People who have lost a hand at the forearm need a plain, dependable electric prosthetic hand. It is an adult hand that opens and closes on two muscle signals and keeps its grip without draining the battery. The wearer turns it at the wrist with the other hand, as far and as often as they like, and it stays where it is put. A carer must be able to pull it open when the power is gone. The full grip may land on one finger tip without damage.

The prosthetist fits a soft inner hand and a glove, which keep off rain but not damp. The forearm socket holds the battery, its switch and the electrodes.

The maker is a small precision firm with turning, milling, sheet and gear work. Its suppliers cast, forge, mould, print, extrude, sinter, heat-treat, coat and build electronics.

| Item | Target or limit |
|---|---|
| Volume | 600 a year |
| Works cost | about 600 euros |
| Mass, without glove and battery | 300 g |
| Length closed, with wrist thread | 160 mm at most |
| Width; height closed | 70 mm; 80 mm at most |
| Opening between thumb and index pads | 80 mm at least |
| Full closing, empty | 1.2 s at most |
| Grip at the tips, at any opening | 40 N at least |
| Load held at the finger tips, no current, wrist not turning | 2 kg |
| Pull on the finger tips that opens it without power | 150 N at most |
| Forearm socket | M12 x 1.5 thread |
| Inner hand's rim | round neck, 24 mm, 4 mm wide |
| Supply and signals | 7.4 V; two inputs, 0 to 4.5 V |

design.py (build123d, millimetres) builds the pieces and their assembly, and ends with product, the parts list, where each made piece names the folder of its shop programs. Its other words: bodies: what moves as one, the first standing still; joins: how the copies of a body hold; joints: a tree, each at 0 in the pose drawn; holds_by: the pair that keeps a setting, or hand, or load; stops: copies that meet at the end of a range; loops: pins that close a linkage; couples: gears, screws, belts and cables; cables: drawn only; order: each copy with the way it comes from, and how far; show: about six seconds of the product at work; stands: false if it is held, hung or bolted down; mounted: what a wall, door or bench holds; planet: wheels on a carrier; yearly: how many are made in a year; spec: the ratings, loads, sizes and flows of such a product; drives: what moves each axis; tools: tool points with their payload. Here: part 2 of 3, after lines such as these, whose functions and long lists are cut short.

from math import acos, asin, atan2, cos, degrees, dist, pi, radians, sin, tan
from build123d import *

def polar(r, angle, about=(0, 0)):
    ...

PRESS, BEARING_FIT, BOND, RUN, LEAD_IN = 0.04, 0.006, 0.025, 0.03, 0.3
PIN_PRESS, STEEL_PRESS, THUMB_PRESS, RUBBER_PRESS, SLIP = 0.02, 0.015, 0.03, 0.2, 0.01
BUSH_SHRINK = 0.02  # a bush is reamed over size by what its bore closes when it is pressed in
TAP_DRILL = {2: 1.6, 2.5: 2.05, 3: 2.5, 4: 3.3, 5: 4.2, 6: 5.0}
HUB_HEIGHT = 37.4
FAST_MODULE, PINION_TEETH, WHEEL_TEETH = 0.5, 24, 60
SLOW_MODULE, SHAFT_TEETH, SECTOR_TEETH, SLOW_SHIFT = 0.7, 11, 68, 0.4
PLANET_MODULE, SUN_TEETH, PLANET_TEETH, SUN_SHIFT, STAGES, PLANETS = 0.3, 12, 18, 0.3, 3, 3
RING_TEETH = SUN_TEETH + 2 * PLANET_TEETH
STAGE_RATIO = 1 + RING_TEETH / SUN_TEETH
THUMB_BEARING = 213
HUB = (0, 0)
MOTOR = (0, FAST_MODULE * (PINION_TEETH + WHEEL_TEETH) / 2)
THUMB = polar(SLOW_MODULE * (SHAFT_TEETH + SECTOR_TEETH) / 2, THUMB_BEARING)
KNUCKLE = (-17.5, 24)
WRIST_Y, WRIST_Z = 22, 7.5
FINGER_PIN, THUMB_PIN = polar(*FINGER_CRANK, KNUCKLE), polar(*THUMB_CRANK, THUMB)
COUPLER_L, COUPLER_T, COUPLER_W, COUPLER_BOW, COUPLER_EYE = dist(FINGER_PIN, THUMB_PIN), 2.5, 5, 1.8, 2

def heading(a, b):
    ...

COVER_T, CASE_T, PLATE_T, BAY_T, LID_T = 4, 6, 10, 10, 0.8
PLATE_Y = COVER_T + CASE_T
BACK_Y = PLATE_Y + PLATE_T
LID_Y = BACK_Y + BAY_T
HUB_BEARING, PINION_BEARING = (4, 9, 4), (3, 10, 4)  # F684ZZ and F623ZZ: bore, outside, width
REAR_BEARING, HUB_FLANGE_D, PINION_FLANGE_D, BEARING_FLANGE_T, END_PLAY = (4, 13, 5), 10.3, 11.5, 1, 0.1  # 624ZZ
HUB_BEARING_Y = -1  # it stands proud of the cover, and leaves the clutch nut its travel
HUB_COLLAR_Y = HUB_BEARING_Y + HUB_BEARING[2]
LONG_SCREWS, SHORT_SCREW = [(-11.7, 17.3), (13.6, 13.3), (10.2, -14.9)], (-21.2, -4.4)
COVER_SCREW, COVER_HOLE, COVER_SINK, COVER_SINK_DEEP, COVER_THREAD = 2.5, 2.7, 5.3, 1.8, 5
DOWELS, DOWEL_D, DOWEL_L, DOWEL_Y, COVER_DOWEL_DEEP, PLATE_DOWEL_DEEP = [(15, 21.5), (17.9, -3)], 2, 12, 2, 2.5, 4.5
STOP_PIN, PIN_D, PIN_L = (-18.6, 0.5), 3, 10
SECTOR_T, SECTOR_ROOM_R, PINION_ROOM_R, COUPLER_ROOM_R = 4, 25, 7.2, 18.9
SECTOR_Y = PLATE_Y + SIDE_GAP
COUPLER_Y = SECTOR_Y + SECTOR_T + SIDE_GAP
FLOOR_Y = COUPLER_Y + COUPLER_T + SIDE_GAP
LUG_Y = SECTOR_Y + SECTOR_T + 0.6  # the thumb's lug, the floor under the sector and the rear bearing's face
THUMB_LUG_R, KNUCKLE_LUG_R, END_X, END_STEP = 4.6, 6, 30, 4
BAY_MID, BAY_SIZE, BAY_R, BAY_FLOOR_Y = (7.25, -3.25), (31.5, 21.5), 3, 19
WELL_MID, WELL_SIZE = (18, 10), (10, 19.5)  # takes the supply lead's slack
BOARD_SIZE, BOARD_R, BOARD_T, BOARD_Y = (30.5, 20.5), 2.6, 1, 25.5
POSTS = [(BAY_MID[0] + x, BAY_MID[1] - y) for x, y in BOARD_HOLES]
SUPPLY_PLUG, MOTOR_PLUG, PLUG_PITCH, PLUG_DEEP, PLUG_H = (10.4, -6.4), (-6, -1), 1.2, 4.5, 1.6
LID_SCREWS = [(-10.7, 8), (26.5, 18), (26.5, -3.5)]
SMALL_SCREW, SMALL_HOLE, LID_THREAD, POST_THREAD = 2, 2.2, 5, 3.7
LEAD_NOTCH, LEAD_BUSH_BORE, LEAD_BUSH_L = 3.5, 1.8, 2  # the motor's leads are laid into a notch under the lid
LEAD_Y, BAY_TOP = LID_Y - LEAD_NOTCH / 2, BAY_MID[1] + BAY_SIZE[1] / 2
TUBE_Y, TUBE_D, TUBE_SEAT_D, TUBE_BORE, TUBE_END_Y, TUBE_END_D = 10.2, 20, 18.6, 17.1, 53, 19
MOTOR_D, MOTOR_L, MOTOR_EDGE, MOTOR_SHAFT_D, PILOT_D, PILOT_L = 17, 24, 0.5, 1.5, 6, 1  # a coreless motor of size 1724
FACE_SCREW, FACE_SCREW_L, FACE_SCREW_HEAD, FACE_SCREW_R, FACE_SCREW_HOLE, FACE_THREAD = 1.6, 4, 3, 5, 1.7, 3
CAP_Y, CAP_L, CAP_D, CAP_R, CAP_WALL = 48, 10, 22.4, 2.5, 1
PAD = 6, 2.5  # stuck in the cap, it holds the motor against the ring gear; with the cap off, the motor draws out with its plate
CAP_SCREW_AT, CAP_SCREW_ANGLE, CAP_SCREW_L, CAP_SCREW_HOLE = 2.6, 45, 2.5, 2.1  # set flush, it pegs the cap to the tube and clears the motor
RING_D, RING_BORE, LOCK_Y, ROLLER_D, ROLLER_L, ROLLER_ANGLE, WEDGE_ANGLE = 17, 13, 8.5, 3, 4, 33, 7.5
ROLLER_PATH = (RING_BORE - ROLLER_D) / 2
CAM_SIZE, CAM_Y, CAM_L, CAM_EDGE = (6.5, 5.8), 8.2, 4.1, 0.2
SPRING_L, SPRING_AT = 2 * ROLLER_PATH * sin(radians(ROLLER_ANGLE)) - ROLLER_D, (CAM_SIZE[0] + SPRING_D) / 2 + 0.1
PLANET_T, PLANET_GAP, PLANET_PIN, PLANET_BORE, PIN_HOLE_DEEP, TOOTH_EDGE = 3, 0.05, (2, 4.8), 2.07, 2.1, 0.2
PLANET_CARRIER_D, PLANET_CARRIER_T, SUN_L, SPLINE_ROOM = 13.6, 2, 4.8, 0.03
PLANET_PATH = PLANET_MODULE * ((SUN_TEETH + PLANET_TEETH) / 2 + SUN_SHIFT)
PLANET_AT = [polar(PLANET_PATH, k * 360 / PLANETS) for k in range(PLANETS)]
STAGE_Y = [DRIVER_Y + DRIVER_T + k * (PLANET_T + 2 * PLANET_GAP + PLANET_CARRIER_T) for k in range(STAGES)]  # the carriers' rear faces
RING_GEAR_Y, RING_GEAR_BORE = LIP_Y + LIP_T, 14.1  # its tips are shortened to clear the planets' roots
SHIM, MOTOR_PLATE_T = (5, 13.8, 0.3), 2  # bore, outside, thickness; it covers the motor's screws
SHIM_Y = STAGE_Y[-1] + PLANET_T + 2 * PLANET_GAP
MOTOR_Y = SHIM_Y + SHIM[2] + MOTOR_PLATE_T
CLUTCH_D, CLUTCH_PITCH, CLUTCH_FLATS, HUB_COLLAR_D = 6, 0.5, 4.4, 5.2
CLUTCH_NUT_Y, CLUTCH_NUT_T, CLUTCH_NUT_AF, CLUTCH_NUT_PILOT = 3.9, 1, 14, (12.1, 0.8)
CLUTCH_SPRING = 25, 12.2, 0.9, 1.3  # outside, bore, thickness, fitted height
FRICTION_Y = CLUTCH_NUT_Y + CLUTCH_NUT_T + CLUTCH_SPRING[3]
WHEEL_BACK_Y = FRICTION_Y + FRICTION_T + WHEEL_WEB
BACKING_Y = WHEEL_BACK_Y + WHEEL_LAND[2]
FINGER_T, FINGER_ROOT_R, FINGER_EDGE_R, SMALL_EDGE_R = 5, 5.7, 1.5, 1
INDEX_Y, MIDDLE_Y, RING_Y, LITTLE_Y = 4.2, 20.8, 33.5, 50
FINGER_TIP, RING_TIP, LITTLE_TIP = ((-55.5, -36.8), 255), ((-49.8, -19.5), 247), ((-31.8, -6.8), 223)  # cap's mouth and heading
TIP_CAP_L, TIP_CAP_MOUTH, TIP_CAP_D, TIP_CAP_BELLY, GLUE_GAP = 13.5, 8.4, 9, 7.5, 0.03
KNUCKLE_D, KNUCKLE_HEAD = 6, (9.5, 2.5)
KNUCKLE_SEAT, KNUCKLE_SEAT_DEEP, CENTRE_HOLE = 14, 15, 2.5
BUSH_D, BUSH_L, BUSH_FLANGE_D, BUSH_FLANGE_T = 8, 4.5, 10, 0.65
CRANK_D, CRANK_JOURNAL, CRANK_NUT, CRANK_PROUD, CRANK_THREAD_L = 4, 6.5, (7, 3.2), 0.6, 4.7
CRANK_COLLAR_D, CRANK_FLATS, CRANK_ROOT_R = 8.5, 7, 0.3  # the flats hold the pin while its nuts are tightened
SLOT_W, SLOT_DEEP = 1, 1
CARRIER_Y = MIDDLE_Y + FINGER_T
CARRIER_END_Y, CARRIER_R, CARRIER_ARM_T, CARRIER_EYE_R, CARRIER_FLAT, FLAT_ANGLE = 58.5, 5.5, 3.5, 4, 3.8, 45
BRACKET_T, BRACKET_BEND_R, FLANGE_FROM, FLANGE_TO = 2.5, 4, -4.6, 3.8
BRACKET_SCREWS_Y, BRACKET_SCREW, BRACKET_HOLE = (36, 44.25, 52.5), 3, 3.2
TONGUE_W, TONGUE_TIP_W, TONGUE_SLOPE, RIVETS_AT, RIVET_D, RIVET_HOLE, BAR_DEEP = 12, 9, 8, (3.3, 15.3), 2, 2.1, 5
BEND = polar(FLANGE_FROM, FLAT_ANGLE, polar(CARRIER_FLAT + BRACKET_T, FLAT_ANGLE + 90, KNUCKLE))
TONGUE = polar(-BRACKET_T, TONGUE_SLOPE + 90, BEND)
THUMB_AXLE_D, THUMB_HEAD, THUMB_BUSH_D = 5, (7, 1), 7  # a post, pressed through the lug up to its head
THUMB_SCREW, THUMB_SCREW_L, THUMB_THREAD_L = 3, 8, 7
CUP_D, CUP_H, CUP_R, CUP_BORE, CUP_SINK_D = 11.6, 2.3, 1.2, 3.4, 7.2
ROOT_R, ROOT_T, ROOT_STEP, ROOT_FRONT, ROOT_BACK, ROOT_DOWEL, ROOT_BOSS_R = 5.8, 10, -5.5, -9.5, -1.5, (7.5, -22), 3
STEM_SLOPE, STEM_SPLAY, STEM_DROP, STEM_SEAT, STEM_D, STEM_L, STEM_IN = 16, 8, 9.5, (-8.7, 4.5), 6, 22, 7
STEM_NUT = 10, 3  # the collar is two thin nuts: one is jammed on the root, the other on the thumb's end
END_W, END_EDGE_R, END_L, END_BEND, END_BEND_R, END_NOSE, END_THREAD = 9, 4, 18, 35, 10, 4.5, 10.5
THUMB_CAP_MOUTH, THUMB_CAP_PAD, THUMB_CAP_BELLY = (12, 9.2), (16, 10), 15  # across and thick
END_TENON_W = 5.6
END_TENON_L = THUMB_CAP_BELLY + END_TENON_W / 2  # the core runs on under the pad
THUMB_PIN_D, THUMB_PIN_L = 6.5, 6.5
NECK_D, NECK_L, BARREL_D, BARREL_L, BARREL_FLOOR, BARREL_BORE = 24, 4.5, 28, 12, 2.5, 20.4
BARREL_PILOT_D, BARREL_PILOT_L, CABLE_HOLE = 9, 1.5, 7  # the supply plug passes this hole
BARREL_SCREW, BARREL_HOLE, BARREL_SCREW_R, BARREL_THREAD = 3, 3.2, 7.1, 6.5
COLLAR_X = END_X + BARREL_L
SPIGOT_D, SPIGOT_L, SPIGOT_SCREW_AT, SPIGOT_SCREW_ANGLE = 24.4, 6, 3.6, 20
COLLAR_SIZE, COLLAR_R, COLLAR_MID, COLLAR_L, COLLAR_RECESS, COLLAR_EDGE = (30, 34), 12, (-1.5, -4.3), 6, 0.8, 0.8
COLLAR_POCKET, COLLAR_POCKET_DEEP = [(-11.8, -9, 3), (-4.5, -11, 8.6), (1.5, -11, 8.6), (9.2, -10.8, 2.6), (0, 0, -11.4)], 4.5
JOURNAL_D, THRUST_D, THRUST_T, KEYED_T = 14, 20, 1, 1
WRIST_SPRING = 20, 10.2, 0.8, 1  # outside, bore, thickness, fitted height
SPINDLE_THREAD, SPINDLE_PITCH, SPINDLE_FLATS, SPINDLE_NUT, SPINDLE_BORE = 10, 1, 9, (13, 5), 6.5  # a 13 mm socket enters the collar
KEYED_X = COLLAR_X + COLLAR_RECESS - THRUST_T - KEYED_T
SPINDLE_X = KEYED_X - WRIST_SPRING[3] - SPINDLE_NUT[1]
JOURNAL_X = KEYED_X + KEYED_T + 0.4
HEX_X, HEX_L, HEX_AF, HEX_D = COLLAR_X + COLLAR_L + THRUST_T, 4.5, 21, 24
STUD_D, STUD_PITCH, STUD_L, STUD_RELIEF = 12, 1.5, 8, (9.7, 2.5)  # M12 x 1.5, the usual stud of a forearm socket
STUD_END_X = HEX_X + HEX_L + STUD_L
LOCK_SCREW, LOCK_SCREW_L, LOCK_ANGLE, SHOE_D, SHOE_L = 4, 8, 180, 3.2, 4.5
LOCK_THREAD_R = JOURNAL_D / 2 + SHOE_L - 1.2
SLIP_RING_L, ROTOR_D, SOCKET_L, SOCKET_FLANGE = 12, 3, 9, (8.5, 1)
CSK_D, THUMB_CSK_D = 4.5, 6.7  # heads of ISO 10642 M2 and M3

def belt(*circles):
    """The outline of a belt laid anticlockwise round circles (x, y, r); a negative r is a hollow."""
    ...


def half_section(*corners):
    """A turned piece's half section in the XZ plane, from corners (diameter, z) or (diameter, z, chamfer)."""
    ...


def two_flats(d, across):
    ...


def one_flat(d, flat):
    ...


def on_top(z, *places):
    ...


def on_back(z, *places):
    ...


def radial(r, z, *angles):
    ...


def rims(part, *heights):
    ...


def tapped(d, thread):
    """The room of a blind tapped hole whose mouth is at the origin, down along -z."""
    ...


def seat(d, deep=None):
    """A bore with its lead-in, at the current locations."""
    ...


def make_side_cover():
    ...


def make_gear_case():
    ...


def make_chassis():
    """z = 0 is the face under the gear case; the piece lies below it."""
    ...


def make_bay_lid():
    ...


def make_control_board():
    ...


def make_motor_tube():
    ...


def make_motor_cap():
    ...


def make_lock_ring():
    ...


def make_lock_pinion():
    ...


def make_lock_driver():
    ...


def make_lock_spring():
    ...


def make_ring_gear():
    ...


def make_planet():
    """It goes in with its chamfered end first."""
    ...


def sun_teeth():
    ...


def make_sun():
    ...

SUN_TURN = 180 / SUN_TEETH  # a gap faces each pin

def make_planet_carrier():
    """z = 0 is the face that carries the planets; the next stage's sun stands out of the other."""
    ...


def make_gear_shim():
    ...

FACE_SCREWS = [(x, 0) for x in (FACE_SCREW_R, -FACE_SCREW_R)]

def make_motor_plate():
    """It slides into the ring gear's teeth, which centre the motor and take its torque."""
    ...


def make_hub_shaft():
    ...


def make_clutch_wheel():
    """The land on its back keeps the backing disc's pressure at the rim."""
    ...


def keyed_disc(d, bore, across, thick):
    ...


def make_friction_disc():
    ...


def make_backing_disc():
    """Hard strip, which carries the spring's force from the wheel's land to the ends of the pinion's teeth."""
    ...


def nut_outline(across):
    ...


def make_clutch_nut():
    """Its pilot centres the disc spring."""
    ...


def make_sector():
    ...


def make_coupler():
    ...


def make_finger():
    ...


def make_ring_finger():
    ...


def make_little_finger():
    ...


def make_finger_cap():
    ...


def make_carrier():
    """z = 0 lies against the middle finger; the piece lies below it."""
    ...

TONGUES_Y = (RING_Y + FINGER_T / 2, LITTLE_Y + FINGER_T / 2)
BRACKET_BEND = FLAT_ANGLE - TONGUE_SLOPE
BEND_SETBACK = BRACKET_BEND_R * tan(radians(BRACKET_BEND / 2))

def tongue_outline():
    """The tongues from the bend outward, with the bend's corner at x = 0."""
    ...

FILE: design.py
def flange_outline():
    """The flange from the bend on, with the bend's corner at x = 0."""
    first, last = TONGUES_Y[0] - TONGUE_W / 2, TONGUES_Y[1] + TONGUE_W / 2
    with BuildSketch(mode=Mode.PRIVATE) as flange:
        with Locations((BEND_SETBACK, first)):
            Rectangle(FLANGE_TO - FLANGE_FROM - BEND_SETBACK, last - first, align=Align.MIN)
        fillet(flange.vertices().group_by(Axis.X)[-1], 1)
        with Locations((BEND_SETBACK, (first + last) / 2)):
            RectangleRounded(1.2, TONGUES_Y[1] - TONGUES_Y[0] - TONGUE_W, 0.5, mode=Mode.SUBTRACT)
        with Locations([(-FLANGE_FROM, y) for y in BRACKET_SCREWS_Y]):
            Circle(BRACKET_HOLE / 2, mode=Mode.SUBTRACT)
    return flange.sketch


def make_finger_bracket():
    """The tongues' underside is z = 0."""
    bend_axis = Axis((-BEND_SETBACK, 0, BRACKET_T + BRACKET_BEND_R), (0, -1, 0))
    with BuildPart() as bracket:
        extrude(tongue_outline(), BRACKET_T, dir=(0, 0, 1))
        revolve(bracket.faces().filter_by(Axis.X).group_by(Axis.X)[-1], bend_axis, BRACKET_BEND)
        flange = Pos(0, 0, BRACKET_T) * Rot(0, -BRACKET_BEND, 0)
        extrude(flange * flange_outline(), BRACKET_T, dir=-Plane(flange).z_dir)
    return bracket.part


KNUCKLE_L = CARRIER_Y + KNUCKLE_SEAT - INDEX_Y
KNUCKLE_SCREW = radial(KNUCKLE_D / 2, INDEX_Y - BRACKET_SCREWS_Y[0], 90)[0]


def make_knuckle_axle():
    """The pan head stands on z = 0. Its slot lies along the carrier's flat when the cross thread meets the bracket screw."""
    (head_d, head_h), shank = KNUCKLE_HEAD, KNUCKLE_D - RUN
    with BuildPart() as axle:
        revolve(half_section((0, CENTRE_HOLE / 2 - KNUCKLE_L), (CENTRE_HOLE, -KNUCKLE_L), (shank, -KNUCKLE_L, 0.5), (shank, 0), (head_d, 0), (head_d, head_h), (0, head_h)), Axis.Z)
        fillet(rims(axle, head_h), 0.6 * head_h)
        with Locations((0, 0, head_h)):
            Box(head_d, SLOT_W, 2 * SLOT_DEEP, mode=Mode.SUBTRACT)
        with Locations(KNUCKLE_SCREW):
            Hole(BRACKET_SCREW / 2)
    return axle.part


def make_knuckle_bush():
    d, bore = BUSH_D + PRESS, KNUCKLE_D + BUSH_SHRINK
    with BuildPart() as bush:
        revolve(half_section((bore, -BUSH_FLANGE_T, LEAD_IN), (BUSH_FLANGE_D, -BUSH_FLANGE_T), (BUSH_FLANGE_D, 0), (d, 0), (d, BUSH_L, LEAD_IN), (bore, BUSH_L)), Axis.Z)
    return bush.part


ARM_END_Y = CARRIER_Y + CARRIER_ARM_T
CRANK_TIP_Y, CRANK_END_Y = INDEX_Y - CRANK_NUT[1] - CRANK_PROUD, ARM_END_Y + CRANK_NUT[1] + CRANK_PROUD


def make_crank_pin():
    """z is the depth y. One nut draws the index finger against the journal's shoulder, the other the carrier and the middle finger against the collar."""
    fit, journal, index = CRANK_D - 0.02, CRANK_JOURNAL - RUN, INDEX_Y + FINGER_T
    near, far = CRANK_TIP_Y + CRANK_THREAD_L, CRANK_END_Y - CRANK_THREAD_L
    with BuildPart() as pin:
        revolve(half_section((0, CRANK_TIP_Y), (CRANK_D, CRANK_TIP_Y, 0.4), (CRANK_D, near), (fit, near), (fit, index), (journal, index, 0.2), (journal, FLOOR_Y), (CRANK_COLLAR_D, FLOOR_Y, LEAD_IN),
                             (CRANK_COLLAR_D, MIDDLE_Y, LEAD_IN), (fit, MIDDLE_Y), (fit, far), (CRANK_D, far), (CRANK_D, CRANK_END_Y, 0.4), (0, CRANK_END_Y)), Axis.Z)
        fillet([e for e in rims(pin, index, MIDDLE_Y) if e.radius < CRANK_D / 2], CRANK_ROOT_R)
        extrude(two_flats(2 * CRANK_COLLAR_D, CRANK_FLATS), CRANK_END_Y, mode=Mode.INTERSECT)
    return pin.part


# ================================================================ thumb
ROOT_PIN = polar(ROOT_DOWEL[0], ROOT_DOWEL[1] - STEM_SLOPE)
ROOT_HOLES = (HUB, THUMB_BUSH_D), (ROOT_PIN, PIN_D + BOND)  # the dowel is bonded, and leaves no stress in its boss
STEM_MOUTH = Pos(STEM_SEAT[0], -STEM_DROP, STEM_SEAT[1]) * Rot(0, -90 - STEM_SPLAY, 0)
ROOT_THREAD_L = STEM_IN + 2.5


def root_outline():
    """The stem lies along -x."""
    foot = -STEM_DROP - END_W / 2
    return belt((0, 0, ROOT_R), (ROOT_FRONT + 2, ROOT_STEP, 2), (ROOT_FRONT + 1, foot + 1, 1), (ROOT_BACK - 3, foot + 3, 3), (ROOT_BACK + 3, -9.5, -3), (*ROOT_PIN, ROOT_BOSS_R))


def root_block():
    """What stands beside the sector and takes the stem."""
    with BuildSketch(mode=Mode.PRIVATE) as block:
        with Locations((ROOT_BACK, ROOT_STEP)):
            Rectangle(20, 20, align=Align.MAX)
        add(root_outline(), mode=Mode.INTERSECT)
    return block.sketch


def make_thumb_root():
    with BuildPart() as root:
        extrude(Pos(0, 0, SECTOR_T) * root_outline(), ROOT_T - SECTOR_T)
        extrude(root_block(), SECTOR_T, dir=(0, 0, 1))
        for at, d in ROOT_HOLES:
            with Locations(on_back(SECTOR_T, at)):
                seat(d)
        split(bisect_by=Plane(STEM_MOUTH), keep=Keep.BOTTOM)
        with Locations(STEM_MOUTH):
            Hole(STEM_D / 2, ROOT_THREAD_L)
    return root.part


END_MOUTH = polar(END_NOSE, END_BEND, (END_L, 0))


def thumb_end_path():
    with BuildLine(mode=Mode.PRIVATE) as path:
        FilletPolyline((0, 0), (END_L, 0), END_MOUTH, radius=END_BEND_R)
    return path.line


def thumb_tenon(gap):
    """The shank runs on along z between two flats, and ends in a round nose."""
    with BuildPart(mode=Mode.PRIVATE) as tenon:
        with BuildSketch():
            RectangleRounded(END_W + 2 * gap, END_W + 2 * gap, END_EDGE_R + gap)
        extrude(amount=2 * END_TENON_L)
        with BuildSketch(Plane.XZ):
            SlotOverall(2 * (END_TENON_L + gap), END_TENON_W + 2 * gap, rotation=90)
        extrude(amount=END_W, both=True, mode=Mode.INTERSECT)
    return tenon.part


def make_thumb_end():
    with BuildPart() as end:
        with BuildSketch(Plane.YZ):
            RectangleRounded(END_W, END_W, END_EDGE_R)
        sweep(path=thumb_end_path())
        add(on_tip(Pos(), END_MOUTH, END_BEND, 0) * thumb_tenon(0))
        with Locations(Rot(0, -90, 0)):
            add(tapped(STEM_D, END_THREAD), mode=Mode.SUBTRACT)
    return end.part


def make_thumb_cap():
    """A spade that widens from its mouth to a round edge, which spans two finger tips."""
    with BuildPart() as cap:
        for z, size in ((0, THUMB_CAP_MOUTH), (THUMB_CAP_BELLY, THUMB_CAP_PAD)):
            with BuildSketch(Plane.XY.offset(z)):
                SlotOverall(*size, rotation=90)
        loft()
        with BuildSketch(Plane.XY.offset(THUMB_CAP_BELLY)):
            SlotOverall(*THUMB_CAP_PAD, rotation=90)
            split(bisect_by=Plane.YZ)
        revolve(axis=Axis((0, 0, THUMB_CAP_BELLY), (0, -1, 0)), revolution_arc=180)
        add(thumb_tenon(GLUE_GAP), mode=Mode.SUBTRACT)
    return cap.part


def thumb_axle_section():
    """z is the depth y."""
    run, tight, (head_d, head_h) = THUMB_AXLE_D - RUN, THUMB_AXLE_D + PIN_PRESS, THUMB_HEAD
    return half_section((0, 0), (run, 0, LEAD_IN), (run, LUG_Y - END_PLAY), (tight, LUG_Y), (tight, BACK_Y), (head_d, BACK_Y), (head_d, BACK_Y + head_h, LEAD_IN), (0, BACK_Y + head_h))


def make_thumb_axle():
    with BuildPart() as axle:
        revolve(thumb_axle_section(), Axis.Z)
        with Locations(on_back(0, HUB)):
            add(tapped(THUMB_SCREW, THUMB_THREAD_L), mode=Mode.SUBTRACT)
    return axle.part


def make_thumb_bush():
    d, bore, length = THUMB_BUSH_D + THUMB_PRESS, THUMB_AXLE_D + BUSH_SHRINK, LUG_Y - COVER_T - 2 * END_PLAY
    with BuildPart() as bush:
        revolve(half_section((bore, 0), (d, 0), (d, length, LEAD_IN), (bore, length, 0.2)), Axis.Z)
    return bush.part


def make_cup_washer():
    with BuildPart() as cup:
        revolve(half_section((CUP_BORE, 0), (CUP_D, 0), (CUP_D, CUP_H), (CUP_BORE, CUP_H, (CUP_SINK_D - CUP_BORE) / 2)), Axis.Z)
        fillet(max(rims(cup, CUP_H), key=lambda e: e.radius), CUP_R)
    return cup.part


# ================================================================ wrist: x of these pieces is the hand's y, their z the hand's x
SPIGOT_SCREW_ANGLES = [SPIGOT_SCREW_ANGLE + 90 * k for k in range(4)]
SPIGOT_HEAD_R = BARREL_D / 2 - 0.2
SPIGOT_SINK_D = CSK_D + BARREL_D - 2 * SPIGOT_HEAD_R


def barrel_section():
    pilot, mouth, hole = BARREL_PILOT_D - RUN, BARREL_L - SPIGOT_L - 0.2, CABLE_HOLE
    return half_section((hole, -BARREL_PILOT_L), (pilot, -BARREL_PILOT_L, LEAD_IN), (pilot, 0), (NECK_D, 0, 0.5), (NECK_D, NECK_L), (BARREL_D, NECK_L, 1), (BARREL_D, BARREL_L, 0.8),
                        (SPIGOT_D, BARREL_L, LEAD_IN), (SPIGOT_D, mouth), (BARREL_BORE, mouth), (BARREL_BORE, BARREL_FLOOR), (hole, BARREL_FLOOR, 0.5))


def make_wrist_barrel():
    with BuildPart() as barrel:
        revolve(barrel_section(), Axis.Z)
        with Locations((0, 0, BARREL_FLOOR)):
            with PolarLocations(BARREL_SCREW_R, 4, 45):
                Hole(BARREL_HOLE / 2)
        with Locations(radial(BARREL_D / 2, BARREL_L - SPIGOT_SCREW_AT, *SPIGOT_SCREW_ANGLES)):
            CounterSinkHole(SMALL_HOLE / 2, SPIGOT_SINK_D / 2, 3, 90)
    return barrel.part


def collar_outline():
    with BuildSketch(mode=Mode.PRIVATE) as outline:
        with Locations(COLLAR_MID):
            RectangleRounded(*COLLAR_SIZE, COLLAR_R)
    return outline.sketch


def make_wrist_collar():
    with BuildPart() as collar:
        extrude(collar_outline(), COLLAR_L)
        chamfer(rims(collar, COLLAR_L), COLLAR_EDGE)
        chamfer(rims(collar, 0), LEAD_IN)
        with BuildSketch():
            Circle((SPIGOT_D - RUN) / 2)
        extrude(amount=-SPIGOT_L)
        chamfer(rims(collar, -SPIGOT_L), LEAD_IN)
        with Locations(on_back(-SPIGOT_L, HUB)):
            Hole(BARREL_BORE / 2, SPIGOT_L + COLLAR_RECESS)
        with Locations((0, 0, COLLAR_L)):
            seat(JOURNAL_D)
        extrude(Pos(0, 0, COLLAR_L) * belt(*COLLAR_POCKET), -COLLAR_POCKET_DEEP, mode=Mode.SUBTRACT)
        with Locations(radial(SPIGOT_D / 2, -SPIGOT_SCREW_AT, *SPIGOT_SCREW_ANGLES)):
            Cylinder(SMALL_SCREW / 2, 6, mode=Mode.SUBTRACT)
        with Locations(radial(JOURNAL_D / 2 - 1, COLLAR_L / 2, LOCK_ANGLE)):
            Cylinder(TAP_DRILL[LOCK_SCREW] / 2, COLLAR_SIZE[0], align=UP, mode=Mode.SUBTRACT)
        with Locations(radial(LOCK_THREAD_R, COLLAR_L / 2, LOCK_ANGLE)):
            Cylinder(LOCK_SCREW / 2, COLLAR_SIZE[0], align=UP, mode=Mode.SUBTRACT)
    return collar.part


def spindle_section():
    """z is the hand's x."""
    journal, stud = JOURNAL_D - RUN, HEX_X + HEX_L
    neck = stud + STUD_RELIEF[1]
    return half_section((SPINDLE_BORE, SPINDLE_X, LEAD_IN), (SPINDLE_THREAD, SPINDLE_X, 0.5), (SPINDLE_THREAD, JOURNAL_X), (journal, JOURNAL_X, LEAD_IN), (journal, HEX_X), (HEX_D, HEX_X, 0.5),
                        (HEX_D, stud, 1), (STUD_RELIEF[0], stud), (STUD_RELIEF[0], neck), (STUD_D, neck), (STUD_D, STUD_END_X, 1), (SPINDLE_BORE, STUD_END_X, LEAD_IN))


def spindle_hexagon():
    with BuildSketch(mode=Mode.PRIVATE) as hexagon:
        RegularPolygon(HEX_AF / 2, 6, major_radius=False)
    return hexagon.sketch


def make_wrist_spindle():
    with BuildPart() as spindle:
        revolve(spindle_section(), Axis.Z)
        extrude(spindle_hexagon(), STUD_END_X, mode=Mode.INTERSECT)
        with BuildSketch():
            Circle(JOURNAL_D)
            Rectangle(SPINDLE_FLATS, 2 * JOURNAL_D, mode=Mode.SUBTRACT)
        extrude(amount=JOURNAL_X, mode=Mode.SUBTRACT)
    return spindle.part


def make_spindle_nut():
    with BuildPart() as ring:
        extrude(nut_outline(SPINDLE_NUT[0]), SPINDLE_NUT[1])
        Hole(SPINDLE_THREAD / 2)
    return ring.part


def make_thrust_washer():
    return washer(JOURNAL_D + 0.2, THRUST_D, THRUST_T)


def make_keyed_washer():
    return keyed_disc(THRUST_D, SPINDLE_THREAD + 0.2, SPINDLE_FLATS + 0.15, KEYED_T)


def make_lock_shoe():
    with BuildPart() as shoe:
        revolve(half_section((0, 0), (SHOE_D, 0, LEAD_IN), (SHOE_D, SHOE_L), (0, SHOE_L)), Axis.Z)
    return shoe.part


# ================================================================ bought parts
UP = (Align.CENTER, Align.CENTER, Align.MIN)
DOWN = (Align.CENTER, Align.CENTER, Align.MAX)


def washer(bore, d, thick):
    with BuildPart() as ring:
        Cylinder(d / 2, thick, align=UP)
        Hole(bore / 2)
    return ring.part


def pin(d, length, edge=None):
    with BuildPart() as dowel:
        Cylinder(d / 2, length, align=UP)
        chamfer(rims(dowel, 0, length), edge or d / 10)
    return dowel.part


def pan_screw(d, length):
    head, high = 2 * d, {2: 1.6, 2.5: 2.1}[d]
    with BuildPart() as screw:
        Cylinder(head / 2, high, align=UP)
        fillet(rims(screw, high), high / 2)
        Cylinder(d / 2, length, align=DOWN)
        with Locations((0, 0, high)):
            for turn in (0, 90):
                Box(d, d / 4, high, rotation=(0, 0, turn), mode=Mode.SUBTRACT)
    return screw.part


def socket_screw(section, key, top):
    with BuildPart() as screw:
        revolve(section, Axis.Z)
        with BuildSketch(Plane.XY.offset(top)):
            RegularPolygon(key / 2, 6, major_radius=False)
        extrude(amount=-key / 2, mode=Mode.SUBTRACT)
    return screw.part


def countersunk_screw(length, d=SMALL_SCREW, head=CSK_D, key=1.3):
    return socket_screw(half_section((0, -length), (d, -length), (d, (d - head) / 2), (head, 0), (0, 0)), key, 0)


def button_screw(d, length):
    high = 0.55 * d
    return socket_screw(half_section((0, -length), (d, -length), (d, 0), (1.9 * d, 0), (1.7 * d, 0.4 * high), (0.85 * d, high), (0, high)), (d + 1) / 2, high)


def threaded_rod(d, length):
    with BuildPart() as rod:
        Cylinder(d / 2, length, align=DOWN)
        chamfer(rims(rod, -length), d / 10)
    return rod.part


def nut(d, across, thick):
    with BuildPart() as hexagon:
        with BuildSketch():
            RegularPolygon(across / 2, 6, major_radius=False)
        extrude(amount=thick)
        revolve(half_section((d, 0), (1.16 * across, 0, 0.06 * across), (1.16 * across, thick, 0.06 * across), (d, thick)), Axis.Z, mode=Mode.INTERSECT)
    return hexagon.part


def rivet(grip):
    with BuildPart() as body:
        with BuildSketch(Plane.XZ):
            with BuildLine():
                Polyline((1.75, -grip), (RIVET_D / 2, -grip), (RIVET_D / 2, 0), (1.75, 0))
                TangentArc((0, 1.2), (1.75, 0), tangent=(1, 0))
                TangentArc((0, -grip - 1.2), (1.75, -grip), tangent=(1, 0))
                Line((0, 1.2), (0, -grip - 1.2))
            make_face()
        revolve(axis=Axis.Z)
    return body.part


def bearing_rings(bore, d, width):
    land = bore + 0.32 * (d - bore)
    return washer(bore, land, width), washer(land + 0.2, d, width)


def flanged_bearing_rings(bore, d, width, flange):
    """The outer ring carries the flange and, sunk below its faces, the two shields."""
    land, rim, sunk, back = bore + 0.32 * (d - bore), d - 0.24 * (d - bore), 0.3, width - BEARING_FLANGE_T
    with BuildPart() as outer:
        revolve(half_section((land + 0.2, sunk), (rim, sunk), (rim, 0), (d, 0, 0.15), (d, back), (flange, back), (flange, width), (rim, width), (rim, width - sunk), (land + 0.2, width - sunk)), Axis.Z)
    return washer(bore, land, width), outer.part


def disc_spring(d, bore, thick, high):
    """As fitted, with its rim on z = 0."""
    with BuildPart() as spring:
        revolve(half_section((bore, high - thick), (d, 0), (d, thick), (bore, high)), Axis.Z)
    return spring.part


def rubber_foot(d, high):
    with BuildPart() as foot:
        Cone(0.42 * d, d / 2, high, align=DOWN)
    return foot.part


TAGS = [(x, -3.5) for x in (-1.5, 1.5)]


def motor_case():
    with BuildPart() as case:
        Cylinder(MOTOR_D / 2, MOTOR_L, align=DOWN)
        chamfer(rims(case, -MOTOR_L), MOTOR_EDGE)
        Cylinder((PILOT_D - 0.02) / 2, PILOT_L, align=UP)
        Cylinder(MOTOR_SHAFT_D / 2 + 0.02, 8, mode=Mode.SUBTRACT)
        with Locations(FACE_SCREWS):
            Hole(FACE_SCREW / 2, FACE_THREAD)
        with Locations(on_top(-MOTOR_L, *TAGS)):
            Box(1.5, 0.3, 1.5, align=DOWN)
    return case.part


def motor_shaft():
    """With the first sun, which the motor's maker presses on."""
    with BuildPart() as shaft:
        Cylinder(MOTOR_SHAFT_D / 2, 2 * 3.95)
        extrude(Pos(0, 0, MOTOR_Y - SHIM_Y) * sun_teeth(), SUN_L - PLANET_CARRIER_T, dir=(0, 0, 1))
    return shaft.part


def slip_ring_stator():
    with BuildPart() as stator:
        Cylinder(SPINDLE_BORE / 2 - 0.02, SLIP_RING_L, align=UP)
        Cylinder(ROTOR_D / 2 + 0.03, SLIP_RING_L - 2, align=UP, mode=Mode.SUBTRACT)
    return stator.part


ROTOR_X, WELL_X = END_X - BARREL_PILOT_L, WELL_MID[0] + WELL_SIZE[0] / 2


def slip_ring_rotor():
    return pin(ROTOR_D, SPINDLE_X + SLIP_RING_L - 2.05 - ROTOR_X)


def wrist_socket():
    with BuildPart() as socket:
        Cylinder(SPINDLE_BORE / 2 - 0.02, SOCKET_L, align=DOWN)
        Cylinder(SOCKET_FLANGE[0] / 2, SOCKET_FLANGE[1], align=UP)
        extrude(Pos(0, 0, SOCKET_FLANGE[1]) * one_flat(5, 2), -5, mode=Mode.SUBTRACT)
        with Locations((0, 0, SOCKET_FLANGE[1] - 5)):
            with PolarLocations(1.2, 4, 45):
                Cylinder(0.35, 3.5, align=UP)
    return socket.part


def board_plug(ways):
    """Header and mated plug; the leads leave toward -y."""
    with BuildPart() as plug:
        Box(PLUG_PITCH * ways + 1.8, PLUG_DEEP, PLUG_H, align=UP)
        with Locations((0, -PLUG_DEEP / 2, PLUG_H)):
            Box(PLUG_PITCH * ways, 2, 0.6, mode=Mode.SUBTRACT)
    return plug.part


# ================================================================ places
def point(at, y):
    return [at[0], y, at[1] + HUB_HEIGHT]


def facing(y, at=HUB, turn=0):
    """The piece's z points to the thumb side, its x and y are the hand's x and z."""
    return Pos(*point(at, y)) * Rot(90, 0, 0) * Rot(0, 0, turn)


def averted(y, at=HUB, turn=0):
    """The piece's z points to the little finger."""
    return facing(y, at, turn) * Rot(180, 0, 0)


def on_wrist(x):
    return Plane((x, WRIST_Y, WRIST_Z + HUB_HEIGHT), x_dir=(0, 1, 0), z_dir=(1, 0, 0)).location


def on_tip(place, mouth, way, z):
    return place * Pos(*mouth, z) * Rot(0, 0, way - 90) * Rot(-90, 0, 0)


def meshed(phase, teeth, way, other_teeth):
    """The turn of a gear that lies toward way from one that is turned by phase."""
    return way + 180 + (180 - (phase - way) * teeth) / other_teeth


SHAFT_TURN = meshed(0, SECTOR_TEETH, THUMB_BEARING - 180, SHAFT_TEETH)
PINION_TURN = meshed(0, WHEEL_TEETH, 90, PINION_TEETH) % (360 / PINION_TEETH)
CARRIER_TURNS = [PINION_TURN * STAGE_RATIO**k % (360 / PLANETS) for k in range(STAGES + 1)]  # the last is the motor's
STAGE_PLACES = [facing(y, MOTOR, turn) for y, turn in zip(STAGE_Y, CARRIER_TURNS)]
# Each planet's bearing from the motor's axis, and its depth y.
PLANET_SEATS = [(turn + k * 360 / PLANETS, y + PLANET_GAP) for y, turn in zip(STAGE_Y, CARRIER_TURNS) for k in range(PLANETS)]
PLANET_PLACES = [facing(y + PLANET_T, polar(PLANET_PATH, way, MOTOR), way * (1 - RING_TEETH / PLANET_TEETH)) for way, y in PLANET_SEATS]
ROOT_PLACE = facing(SECTOR_Y + SECTOR_T, THUMB, STEM_SLOPE)
STEM_PLACE = ROOT_PLACE * STEM_MOUTH
END_PLACE = STEM_PLACE * Pos(0, 0, 2 * STEM_NUT[1]) * Rot(0, -90, 0)
THUMB_CAP_PLACE = on_tip(END_PLACE, END_MOUTH, END_BEND, 0)
BRACKET_PLACE = Pos(*point(TONGUE, 0)) * Rot(0, -TONGUE_SLOPE, 0)
FLANGE_PLACE = Pos(*point(BEND, 0)) * Rot(0, -FLAT_ANGLE, 0)
LONG_PLACES = [facing(y + FINGER_T, KNUCKLE) for y in (INDEX_Y, MIDDLE_Y)]
RING_PLACE, LITTLE_PLACE = (facing(y + FINGER_T, TONGUE, TONGUE_SLOPE) for y in (RING_Y, LITTLE_Y))
CAP_PLACES = [on_tip(place, *tip, FINGER_T / 2) for place, tip in zip([*LONG_PLACES, RING_PLACE, LITTLE_PLACE], (FINGER_TIP, FINGER_TIP, RING_TIP, LITTLE_TIP))]
CAP_SCREW_PLACE = averted(CAP_Y, MOTOR) * radial(CAP_D / 2, CAP_SCREW_AT, CAP_SCREW_ANGLE)[0]
BOARD_PLACE = averted(BOARD_Y, BAY_MID)
LOCK_PLACE = averted(CAM_Y + (CAM_L - ROLLER_L) / 2, MOTOR, PINION_TURN)
ROLLERS = [polar(ROLLER_PATH, side + way * ROLLER_ANGLE) for side in (0, 180) for way in (1, -1)]
SPRING_PLACES = [LOCK_PLACE * Pos(x, -SPRING_L / 2, ROLLER_L / 2) * Rot(-90, 0, 0) for x in (SPRING_AT, -SPRING_AT)]
SPIGOT_PLACES = [on_wrist(COLLAR_X) * at for at in radial(SPIGOT_HEAD_R, -SPIGOT_SCREW_AT, *SPIGOT_SCREW_ANGLES)]
SHOE_PLACE = on_wrist(COLLAR_X) * radial(JOURNAL_D / 2, COLLAR_L / 2, LOCK_ANGLE)[0]

if __name__ == "__main__":
    finger, finger_cap, knuckle_bush = make_finger(), make_finger_cap(), make_knuckle_bush()
    thrust_washer, lock_spring = make_thrust_washer(), make_lock_spring()
    hub_inner, hub_outer = flanged_bearing_rings(*HUB_BEARING, HUB_FLANGE_D)
    pinion_inner, pinion_outer = flanged_bearing_rings(*PINION_BEARING, PINION_FLANGE_D)
    rear_inner, rear_outer = bearing_rings(*REAR_BEARING)

    case_screw, lid_screw, board_screw = pan_screw(COVER_SCREW, 12), pan_screw(SMALL_SCREW, 5), pan_screw(SMALL_SCREW, 4)
    face_screw, collar_screw = countersunk_screw(FACE_SCREW_L, FACE_SCREW, FACE_SCREW_HEAD, 0.9), countersunk_screw(4)
    planet, planet_carrier, sun, planet_pin, crank_nut = make_planet(), make_planet_carrier(), make_sun(), pin(*PLANET_PIN), nut(CRANK_D, *CRANK_NUT)
    barrel_screw, bracket_screw, brass_rivet = button_screw(BARREL_SCREW, 8), button_screw(BRACKET_SCREW, 8), rivet(BRACKET_T + BAR_DEEP)
    dowel, long_pin, roller, stem_nut = pin(DOWEL_D, DOWEL_L), pin(PIN_D, PIN_L), pin(ROLLER_D, ROLLER_L, 0.2), nut(STEM_D, *STEM_NUT)
    assembly = Compound(children=[
        facing(PLATE_Y) * make_chassis(),  # Chassis-1
        facing(PLATE_Y) * make_gear_case(),  # Gear case-1
        facing(COVER_T) * make_side_cover(),  # Side cover-1
        *[facing(COVER_SINK_DEEP, at) * case_screw for at in LONG_SCREWS],  # Case screw
        facing(COVER_SINK_DEEP, SHORT_SCREW) * pan_screw(COVER_SCREW, 8),  # Cover screw-1
        *[averted(DOWEL_Y, at) * dowel for at in DOWELS],  # Case dowel
        averted(COVER_T, STOP_PIN) * long_pin,  # Stop pin-1
        averted(HUB_BEARING_Y) * hub_outer,  # Hub bearing outer-1
        averted(HUB_BEARING_Y) * hub_inner,  # Hub bearing inner-1
        averted(LUG_Y) * rear_outer,  # Rear bearing outer-1
        averted(LUG_Y) * rear_inner,  # Rear bearing inner-1
        averted(0, MOTOR) * pinion_outer,  # Pinion bearing outer-1
        averted(0, MOTOR) * pinion_inner,  # Pinion bearing inner-1
        averted(TUBE_Y, MOTOR) * make_motor_tube(),  # Motor tube-1
        averted(CAP_Y, MOTOR) * make_motor_cap(),  # Motor cap-1
        CAP_SCREW_PLACE * threaded_rod(SMALL_SCREW, CAP_SCREW_L),  # Cap screw-1
        Pos(*point((0, BAY_TOP), LEAD_Y)) * washer(LEAD_BUSH_BORE, LEAD_NOTCH, LEAD_BUSH_L),  # Lead bush-1
        averted(CAP_Y + CAP_L - CAP_WALL, MOTOR) * rubber_foot(*PAD),  # Motor pad-1
        facing(MOTOR_Y, MOTOR) * motor_case(),  # Motor-1
        facing(MOTOR_Y, MOTOR, CARRIER_TURNS[-1] + SUN_TURN) * motor_shaft(),  # Motor shaft-1
        facing(MOTOR_Y, MOTOR) * make_motor_plate(),  # Motor plate-1
        *[facing(MOTOR_Y - MOTOR_PLATE_T + END_PLAY, MOTOR) * Pos(*at) * face_screw for at in FACE_SCREWS],  # Motor screw
        averted(SHIM_Y, MOTOR) * make_gear_shim(),  # Gear shim-1
        averted(RING_GEAR_Y, MOTOR) * make_ring_gear(),  # Ring gear-1
        *[at * planet for at in PLANET_PLACES],  # Planet
        *[at * Pos(*seat_at, PLANET_CARRIER_T - PLANET_PIN[1]) * planet_pin for at in STAGE_PLACES for seat_at in PLANET_AT],  # Planet pin
        *[at * planet_carrier for at in STAGE_PLACES[1:]],  # Planet carrier
        *[at * Rot(0, 0, SUN_TURN) * sun for at in STAGE_PLACES[1:]],  # Sun
        averted(LOCK_Y, MOTOR) * make_lock_ring(),  # Lock ring-1
        STAGE_PLACES[0] * make_lock_driver(),  # Lock driver-1
        averted(0, MOTOR, PINION_TURN) * make_lock_pinion(),  # Lock pinion-1
        *[LOCK_PLACE * Pos(*at) * roller for at in ROLLERS],  # Lock roller
        *[at * lock_spring for at in SPRING_PLACES],  # Lock spring
        averted(0, HUB, SHAFT_TURN) * make_hub_shaft(),  # Hub shaft-1
        facing(WHEEL_BACK_Y) * make_clutch_wheel(),  # Clutch wheel-1
        averted(BACKING_Y, HUB, SHAFT_TURN) * make_backing_disc(),  # Backing disc-1
        averted(FRICTION_Y, HUB, SHAFT_TURN) * make_friction_disc(),  # Friction disc-1
        facing(FRICTION_Y) * disc_spring(*CLUTCH_SPRING),  # Clutch spring-1
        averted(CLUTCH_NUT_Y) * make_clutch_nut(),  # Clutch nut-1
        facing(SECTOR_Y + SECTOR_T, THUMB) * make_sector(),  # Sector-1
        ROOT_PLACE * make_thumb_root(),  # Thumb root-1
        facing(LUG_Y - END_PLAY, THUMB) * make_thumb_bush(),  # Thumb bush-1
        ROOT_PLACE * Pos(*ROOT_PIN) * long_pin,  # Sector dowel-1
        averted(SECTOR_Y, THUMB_PIN) * pin(THUMB_PIN_D, THUMB_PIN_L, LEAD_IN),  # Coupler pin-1
        STEM_PLACE * Pos(0, 0, STEM_L - STEM_IN) * threaded_rod(STEM_D, STEM_L),  # Thumb stem-1
        *[STEM_PLACE * Pos(0, 0, k * STEM_NUT[1]) * stem_nut for k in range(2)],  # Stem nut
        END_PLACE * make_thumb_end(),  # Thumb end-1
        THUMB_CAP_PLACE * make_thumb_cap(),  # Thumb cap-1
        facing(0, THUMB) * make_cup_washer(),  # Cup washer-1
        averted(0, THUMB) * make_thumb_axle(),  # Thumb axle-1
        facing((CUP_SINK_D - THUMB_CSK_D) / 2 - CUP_H, THUMB) * countersunk_screw(THUMB_SCREW_L, THUMB_SCREW, THUMB_CSK_D, 2),  # Thumb screw-1
        facing(COUPLER_Y + COUPLER_T, FINGER_PIN, heading(FINGER_PIN, THUMB_PIN)) * make_coupler(),  # Coupler-1
        *[at * knuckle_bush for at in (averted(PLATE_Y, KNUCKLE), facing(BACK_Y, KNUCKLE))],  # Knuckle bush
        facing(INDEX_Y, KNUCKLE, FLAT_ANGLE) * make_knuckle_axle(),  # Knuckle axle-1
        averted(0, FINGER_PIN) * make_crank_pin(),  # Crank pin-1
        *[at * crank_nut for at in (facing(INDEX_Y, FINGER_PIN), averted(ARM_END_Y, FINGER_PIN))],  # Crank nut
        *[at * finger for at in LONG_PLACES],  # Finger
        facing(CARRIER_Y, KNUCKLE) * make_carrier(),  # Carrier-1
        BRACKET_PLACE * make_finger_bracket(),  # Finger bracket-1
        *[FLANGE_PLACE * Pos(-FLANGE_FROM, y, 0) * bracket_screw for y in BRACKET_SCREWS_Y],  # Bracket screw
        RING_PLACE * make_ring_finger(),  # Ring finger-1
        LITTLE_PLACE * make_little_finger(),  # Little finger-1
        *[BRACKET_PLACE * Pos(-at, y, BRACKET_T) * brass_rivet for y in TONGUES_Y for at in RIVETS_AT],  # Rivet
        *[at * finger_cap for at in CAP_PLACES],  # Finger cap
        BOARD_PLACE * make_control_board(),  # Control board-1
        *[averted(BOARD_Y + BOARD_T, at) * board_screw for at in POSTS],  # Board screw
        BOARD_PLACE * Pos(*SUPPLY_PLUG, BOARD_T) * board_plug(4),  # Supply plug-1
        BOARD_PLACE * Pos(*MOTOR_PLUG, BOARD_T) * board_plug(2),  # Motor plug-1
        facing(LID_Y + LID_T) * make_bay_lid(),  # Bay lid-1
        *[averted(LID_Y + LID_T, at) * lid_screw for at in LID_SCREWS],  # Lid screw
        on_wrist(WELL_X) * washer(ROTOR_D - RUBBER_PRESS, CABLE_HOLE + RUBBER_PRESS, END_X + BARREL_FLOOR - WELL_X),  # Cable bush-1
        on_wrist(END_X) * make_wrist_barrel(),  # Wrist barrel-1
        *[on_wrist(END_X + BARREL_FLOOR) * Pos(*polar(BARREL_SCREW_R, 45 + 90 * k)) * barrel_screw for k in range(4)],  # Barrel screw
        on_wrist(COLLAR_X) * make_wrist_collar(),  # Wrist collar-1
        *[at * collar_screw for at in SPIGOT_PLACES],  # Collar screw
        SHOE_PLACE * make_lock_shoe(),  # Lock shoe-1
        SHOE_PLACE * Pos(0, 0, SHOE_L + LOCK_SCREW_L) * button_screw(LOCK_SCREW, LOCK_SCREW_L),  # Lock screw-1
        on_wrist(0) * make_wrist_spindle(),  # Wrist spindle-1
        *[on_wrist(x) * thrust_washer for x in (HEX_X - THRUST_T, KEYED_X + KEYED_T)],  # Thrust washer
        on_wrist(KEYED_X) * make_keyed_washer(),  # Keyed washer-1
        on_wrist(KEYED_X) * Rot(180, 0, 0) * disc_spring(*WRIST_SPRING),  # Wrist spring-1
        on_wrist(SPINDLE_X) * make_spindle_nut(),  # Spindle nut-1
        on_wrist(SPINDLE_X) * slip_ring_stator(),  # Slip ring stator-1
        on_wrist(ROTOR_X) * slip_ring_rotor(),  # Slip ring rotor-1
        on_wrist(STUD_END_X) * wrist_socket(),  # Wrist socket-1
    ])


# ================================================================ the product
BLACK, TAN = "black anodised", "#c9996b plastic"
AL, HARD_AL, STAINLESS, CASE_STEEL, BRONZE = "aluminium 6061-T6", "aluminium 7075-T6", "stainless steel 303", "case-hardening steel 16MnCr5", "phosphor bronze"
DC_MOTOR = "coreless DC motor 17 x 24 mm, 7.4 V, 15,000 rpm, 1.8 ohm, 4.7 mN m/A, 4 mN m rated, with a steel pinion of 12 teeth, module 0.3"
SLIP_RING = "capsule slip ring 6.5 mm, 4 ways, 2 A"
F684, F623 = "flanged ball bearing F684ZZ, 4 x 9 x 4", "flanged ball bearing F623ZZ, 3 x 10 x 4"
NEAR, FAR, WRISTWARD, FINGERWARD = [0, -1, 0], [0, 1, 0], [1, 0, 0], [-1, 0, 0]


def made(name, material, finish, **more):
    return {name: {"folder": name.lower().replace(" ", "_"), "material": material, "finish": finish, **more}}


def bought(name, what, **more):
    return {name: {"bought": what, **more}}


def thread(male, d, pitch, start, end, at=(0, 0)):
    return {"male": male, "d": d, "pitch": pitch, "from": [*at, start], "to": [*at, end]}


def copies(name, count):
    return [f"{name}-{k + 1}" for k in range(count)]


def axis_of(place, way=1):
    return list(Plane(place).z_dir * way)


def put(names, way=None, travel=30):
    step = {"put": [names] if isinstance(names, str) else names}
    return {**step, "from": way, "travel": travel} if way else step


def lead(body, colour, d, *stations):
    return {"d": d, "finish": f"{colour} plastic", "through": [[body, point((x, z), y), list(way)] for (x, y, z), way in stations]}


def plug_mouth(plug, ways, way):
    return (BAY_MID[0] + plug[0] + (way - (ways - 1) / 2) * PLUG_PITCH, BOARD_Y + BOARD_T + 0.8, BAY_MID[1] - plug[1] + PLUG_DEEP / 2)


def motor_lead(k, colour):
    """From its tag round the motor's end, along the tube's slot and down through the notch."""
    d, x, mouth = 0.8, (k - 0.5) * 0.85, plug_mouth(MOTOR_PLUG, 2, k)
    bend, slot, end, down = 3 * d + 0.05, MOTOR[1] - TUBE_BORE / 2 - 0.5, CAP_Y + CAP_L - CAP_WALL - 0.5, (0, 0, -1)
    return lead("palm", colour, d, ((TAGS[k][0], end - 0.5, MOTOR[1] + TAGS[k][1]), down), ((x, end, slot + bend), down), ((x, end - bend, slot), NEAR), ((x, LEAD_Y + bend, slot), NEAR),
                ((x, LEAD_Y, slot - bend), down), ((x, LEAD_Y, BAY_TOP - 0.5), down), (mouth, down))


def supply_leads(k, colour):
    """The rotor's leads make a loop in the well: slack enough to plug them in, and to draw the wrist off its spigot."""
    dy, dz = polar(0.6, (45, 135, 225, 315)[k])
    y, z, (x, top, low) = WRIST_Y + dy, WRIST_Z + dz, plug_mouth(SUPPLY_PLUG, 4, k)
    loop, bend, up, down = WRIST_Z + 7.5, 3, (0, 0, 1), (0, 0, -1)
    return [lead("socket", colour, 0.7, ((STUD_END_X - SOCKET_L, y, z), FINGERWARD), ((SPINDLE_X + SLIP_RING_L, y, z), FINGERWARD)),
            lead("palm", colour, 0.7, ((ROTOR_X, y, z), FINGERWARD), ((x + bend, y, z), FINGERWARD), ((x, y, z + bend), up), ((x, y, loop), up),
                 ((x, y + bend, loop + bend), FAR), ((x, y + 2 * bend, loop), down), ((x, top, low), down))]


# The planetary gear, stage by stage from the lock to the motor.
SHAFTS = ["pinion", "middle carrier", "fast carrier", "rotor"]
CARRIERS, SUNS = ["Lock driver-1", *copies("Planet carrier", STAGES - 1)], [*copies("Sun", STAGES - 1), "Motor shaft-1"]
ALL_PLANETS, ALL_PINS = copies("Planet", STAGES * PLANETS), copies("Planet pin", STAGES * PLANETS)
STAGE_PLANETS, STAGE_PINS = ([names[k * PLANETS:(k + 1) * PLANETS] for k in range(STAGES)] for names in (ALL_PLANETS, ALL_PINS))

product = {
    "name": "Electric prosthetic hand",
    "yearly": 600,
    "pieces": {
        **made("Chassis", HARD_AL, BLACK),
        **made("Gear case", HARD_AL, BLACK),
        **made("Side cover", AL, BLACK),
        **made("Bay lid", "aluminium 5052-H32", BLACK),
        **made("Motor tube", AL, BLACK),
        **made("Motor cap", AL, BLACK),
        **made("Lock ring", "bearing steel 100Cr6", "steel"),
        **made("Lock driver", CASE_STEEL, "steel"),
        **made("Lock pinion", CASE_STEEL, "steel"),
        **made("Lock spring", "stainless steel 304", "stainless steel"),
        **made("Hub shaft", CASE_STEEL, "steel", threads=[thread(True, CLUTCH_D, CLUTCH_PITCH, HUB_COLLAR_Y, FRICTION_Y)]),
        **made("Clutch wheel", "alloy steel 42CrMo4", "steel"),
        **made("Friction disc", BRONZE, "bronze"),
        **made("Backing disc", "spring steel", "steel"),
        **made("Clutch nut", "alloy steel 42CrMo4", "steel", threads=[thread(False, CLUTCH_D, CLUTCH_PITCH, 0, CLUTCH_NUT_T + CLUTCH_NUT_PILOT[1])]),
        **made("Sector", CASE_STEEL, "blackened steel"),
        **made("Coupler", "alloy steel 42CrMo4", "blackened steel"),
        **made("Thumb root", HARD_AL, "polished aluminium"),
        **made("Thumb bush", BRONZE, "bronze"),
        **made("Thumb end", HARD_AL, "polished aluminium"),
        **made("Thumb cap", "rubber NBR", TAN),
        **made("Thumb axle", "alloy steel 42CrMo4", "blackened steel"),
        **made("Cup washer", STAINLESS, "polished stainless steel"),
        **made("Knuckle bush", BRONZE, "bronze"),
        **made("Knuckle axle", "alloy steel 42CrMo4", "chrome"),
        **made("Crank pin", "alloy steel 42CrMo4", "chrome"),
        **made("Finger", HARD_AL, BLACK),
        **made("Carrier", HARD_AL, BLACK),
        **made("Finger bracket", "steel C45", "blackened steel"),
        **made("Ring finger", HARD_AL, BLACK),
        **made("Little finger", HARD_AL, BLACK),
        **made("Finger cap", "rubber NBR", TAN),
        **made("Control board", "FR4", "green plastic"),
        **made("Wrist barrel", AL, BLACK),
        **made("Wrist collar", AL, BLACK),
        **made("Wrist spindle", HARD_AL, BLACK, threads=[thread(True, SPINDLE_THREAD, SPINDLE_PITCH, SPINDLE_X, KEYED_X)]),  # hard-anodised; the sizes hold after coating
        **made("Spindle nut", HARD_AL, "aluminium", threads=[thread(False, SPINDLE_THREAD, SPINDLE_PITCH, 0, SPINDLE_NUT[1])]),
        **made("Thrust washer", "acetal (POM)", "black plastic"),
        **made("Keyed washer", "stainless steel 304", "stainless steel"),
        **made("Lock shoe", BRONZE, "bronze"),
        **made("Ring gear", "alloy steel 42CrMo4", "steel"),
        **made("Planet", CASE_STEEL, "steel"),
        **made("Sun", CASE_STEEL, "steel"),
        **made("Planet carrier", "alloy steel 42CrMo4", "steel"),
        **made("Gear shim", "spring steel", "steel"),
        **made("Motor plate", HARD_AL, "aluminium"),
        **bought("Motor", DC_MOTOR, finish="steel", material="steel", grams=27, threads=[thread(False, FACE_SCREW, 0.35, 0, -FACE_THREAD, at) for at in FACE_SCREWS]),
        **bought("Motor shaft", DC_MOTOR, finish="steel", material="steel", grams=0.35),
        **bought("Motor pad", "FOOT 6x2.5"),
        **bought("Planet pin", "hardened needle roller 2 x 4.8", finish="steel", material="bearing steel 100Cr6", grams=0.12),
        **bought("Slip ring stator", SLIP_RING, finish="black plastic", material="PC", grams=1.5),
        **bought("Slip ring rotor", SLIP_RING, finish="black plastic", material="PC", grams=0.5),
        **bought("Wrist socket", "keyed round socket, 4 pins, 3 A: battery 7.4 V and two electrodes", finish="chrome", material="brass", grams=2),
        **bought("Supply plug", "Pico-EZmate connector, 4 ways, header and keyed plug, 2.5 A", finish="black plastic", material="PA6", grams=0.1),
        **bought("Motor plug", "Pico-EZmate connector, 2 ways, header and keyed plug, 3 A", finish="black plastic", material="PA6", grams=0.1),
        **bought("Lead bush", "slit rubber cable bush, 3.5 mm", finish="black rubber", material="rubber", grams=0.02),
        **bought("Cable bush", "slit rubber cable bush for a 7 mm hole", finish="black rubber", material="rubber", grams=0.35),
        **bought("Lock roller", "hardened bearing roller 3 x 4", finish="steel", material="bearing steel 100Cr6", grams=0.22),
        **bought("Clutch spring", "disc spring DIN 2093 B25, 25 x 12.2 x 0.9", finish="blackened steel", material="spring steel", grams=2.64),
        **bought("Wrist spring", "disc spring DIN 2093 B20, 20 x 10.2 x 0.8", finish="blackened steel", material="spring steel", grams=1.5),
        **bought("Hub bearing outer", F684, finish="steel", material="bearing steel 100Cr6", grams=0.8),
        **bought("Hub bearing inner", F684, finish="steel", material="bearing steel 100Cr6", grams=0.35),
        **bought("Pinion bearing outer", F623, finish="steel", material="bearing steel 100Cr6", grams=1.4),
        **bought("Pinion bearing inner", F623, finish="steel", material="bearing steel 100Cr6", grams=0.45),
        **bought("Rear bearing outer", "BEARING 624"),
        **bought("Rear bearing inner", "BEARING 624"),
        **bought("Case screw", "ISO7045 M2.5x12", finish="brass"),
        **bought("Cover screw", "ISO7045 M2.5x8", finish="brass"),
        **bought("Motor screw", "countersunk socket screw M1.6 x 4", finish="blackened steel", material="steel", grams=0.08, threads=[thread(True, FACE_SCREW, 0.35, (FACE_SCREW - FACE_SCREW_HEAD) / 2, -FACE_SCREW_L)]),
        **bought("Cap screw", "ISO4026 M2x2.5"),
        **bought("Bracket screw", "ISO7380 M3x8", finish="blackened steel"),  # class 10.9
        **bought("Thumb screw", "ISO10642 M3x8", finish="blackened steel"),
        **bought("Board screw", "ISO7045 M2x4"),
        **bought("Lid screw", "ISO7045 M2x5", finish="blackened steel"),
        **bought("Barrel screw", "ISO7380 M3x8"),
        **bought("Collar screw", "ISO10642 M2x4", finish="blackened steel"),
        **bought("Lock screw", "ISO7380 M4x8", finish="blackened steel"),
        **bought("Thumb stem", "ROD M6x22", finish="zinc steel"),  # class 10.9
        **bought("Stem nut", "ISO4035 M6", finish="stainless steel"),
        **bought("Crank nut", "ISO4032 M4", finish="stainless steel"),
        **bought("Rivet", "RIVET 2x7.5", finish="brass"),
        **bought("Case dowel", "ISO2338 2x12"),
        **bought("Stop pin", "hardened dowel pin ISO 8734 3 x 10", finish="steel", material="bearing steel 100Cr6", grams=0.55),
        **bought("Sector dowel", "hardened dowel pin ISO 8734 3 x 10", finish="steel", material="bearing steel 100Cr6", grams=0.55),
        **bought("Coupler pin", "hardened bearing roller DIN 5402 6.5 x 6.5", finish="steel", material="bearing steel 100Cr6", grams=1.66),
    },
    "bodies": {
        "socket": ["Wrist spindle-1", *copies("Thrust washer", 2), "Keyed washer-1", "Wrist spring-1", "Spindle nut-1", "Slip ring stator-1", "Wrist socket-1"],
        "palm": ["Chassis-1", "Gear case-1", "Side cover-1", *copies("Case screw", 3), "Cover screw-1", *copies("Case dowel", 2), "Stop pin-1", "Hub bearing outer-1", "Rear bearing outer-1",
                 "Pinion bearing outer-1", "Motor tube-1", "Motor cap-1", "Cap screw-1", "Motor pad-1", "Motor-1", "Motor plate-1", *copies("Motor screw", 2), "Gear shim-1", "Ring gear-1",
                 "Lock ring-1", "Cup washer-1", "Thumb axle-1", "Thumb screw-1", *copies("Knuckle bush", 2),
                 "Control board-1", *copies("Board screw", 2), "Supply plug-1", "Motor plug-1", "Bay lid-1", "Lead bush-1", "Cable bush-1", *copies("Lid screw", 3), "Wrist barrel-1",
                 *copies("Barrel screw", 4), "Wrist collar-1", *copies("Collar screw", 4), "Lock shoe-1", "Lock screw-1", "Slip ring rotor-1"],
        "fingers": [*copies("Finger", 2), "Knuckle axle-1", "Crank pin-1", *copies("Crank nut", 2), "Carrier-1", "Finger bracket-1", *copies("Bracket screw", 3), "Ring finger-1",
                    "Little finger-1", *copies("Rivet", 4), *copies("Finger cap", 4)],
        "thumb": ["Thumb root-1", "Sector-1", "Thumb bush-1", "Sector dowel-1", "Coupler pin-1", "Thumb stem-1", *copies("Stem nut", 2), "Thumb end-1", "Thumb cap-1"],
        "coupler": ["Coupler-1"],
        "hub": ["Hub shaft-1", "Clutch wheel-1", "Backing disc-1", "Friction disc-1", "Clutch spring-1", "Clutch nut-1", "Hub bearing inner-1", "Rear bearing inner-1"],
        "pinion": ["Lock pinion-1", "Lock driver-1", *STAGE_PINS[0], *copies("Lock roller", 4), *copies("Lock spring", 2), "Pinion bearing inner-1"],
        **{SHAFTS[k]: [CARRIERS[k], SUNS[k - 1], *STAGE_PINS[k]] for k in range(1, STAGES)},
        "rotor": ["Motor shaft-1"],
        **{f"planet {k + 1}": [name] for k, name in enumerate(ALL_PLANETS)},
    },
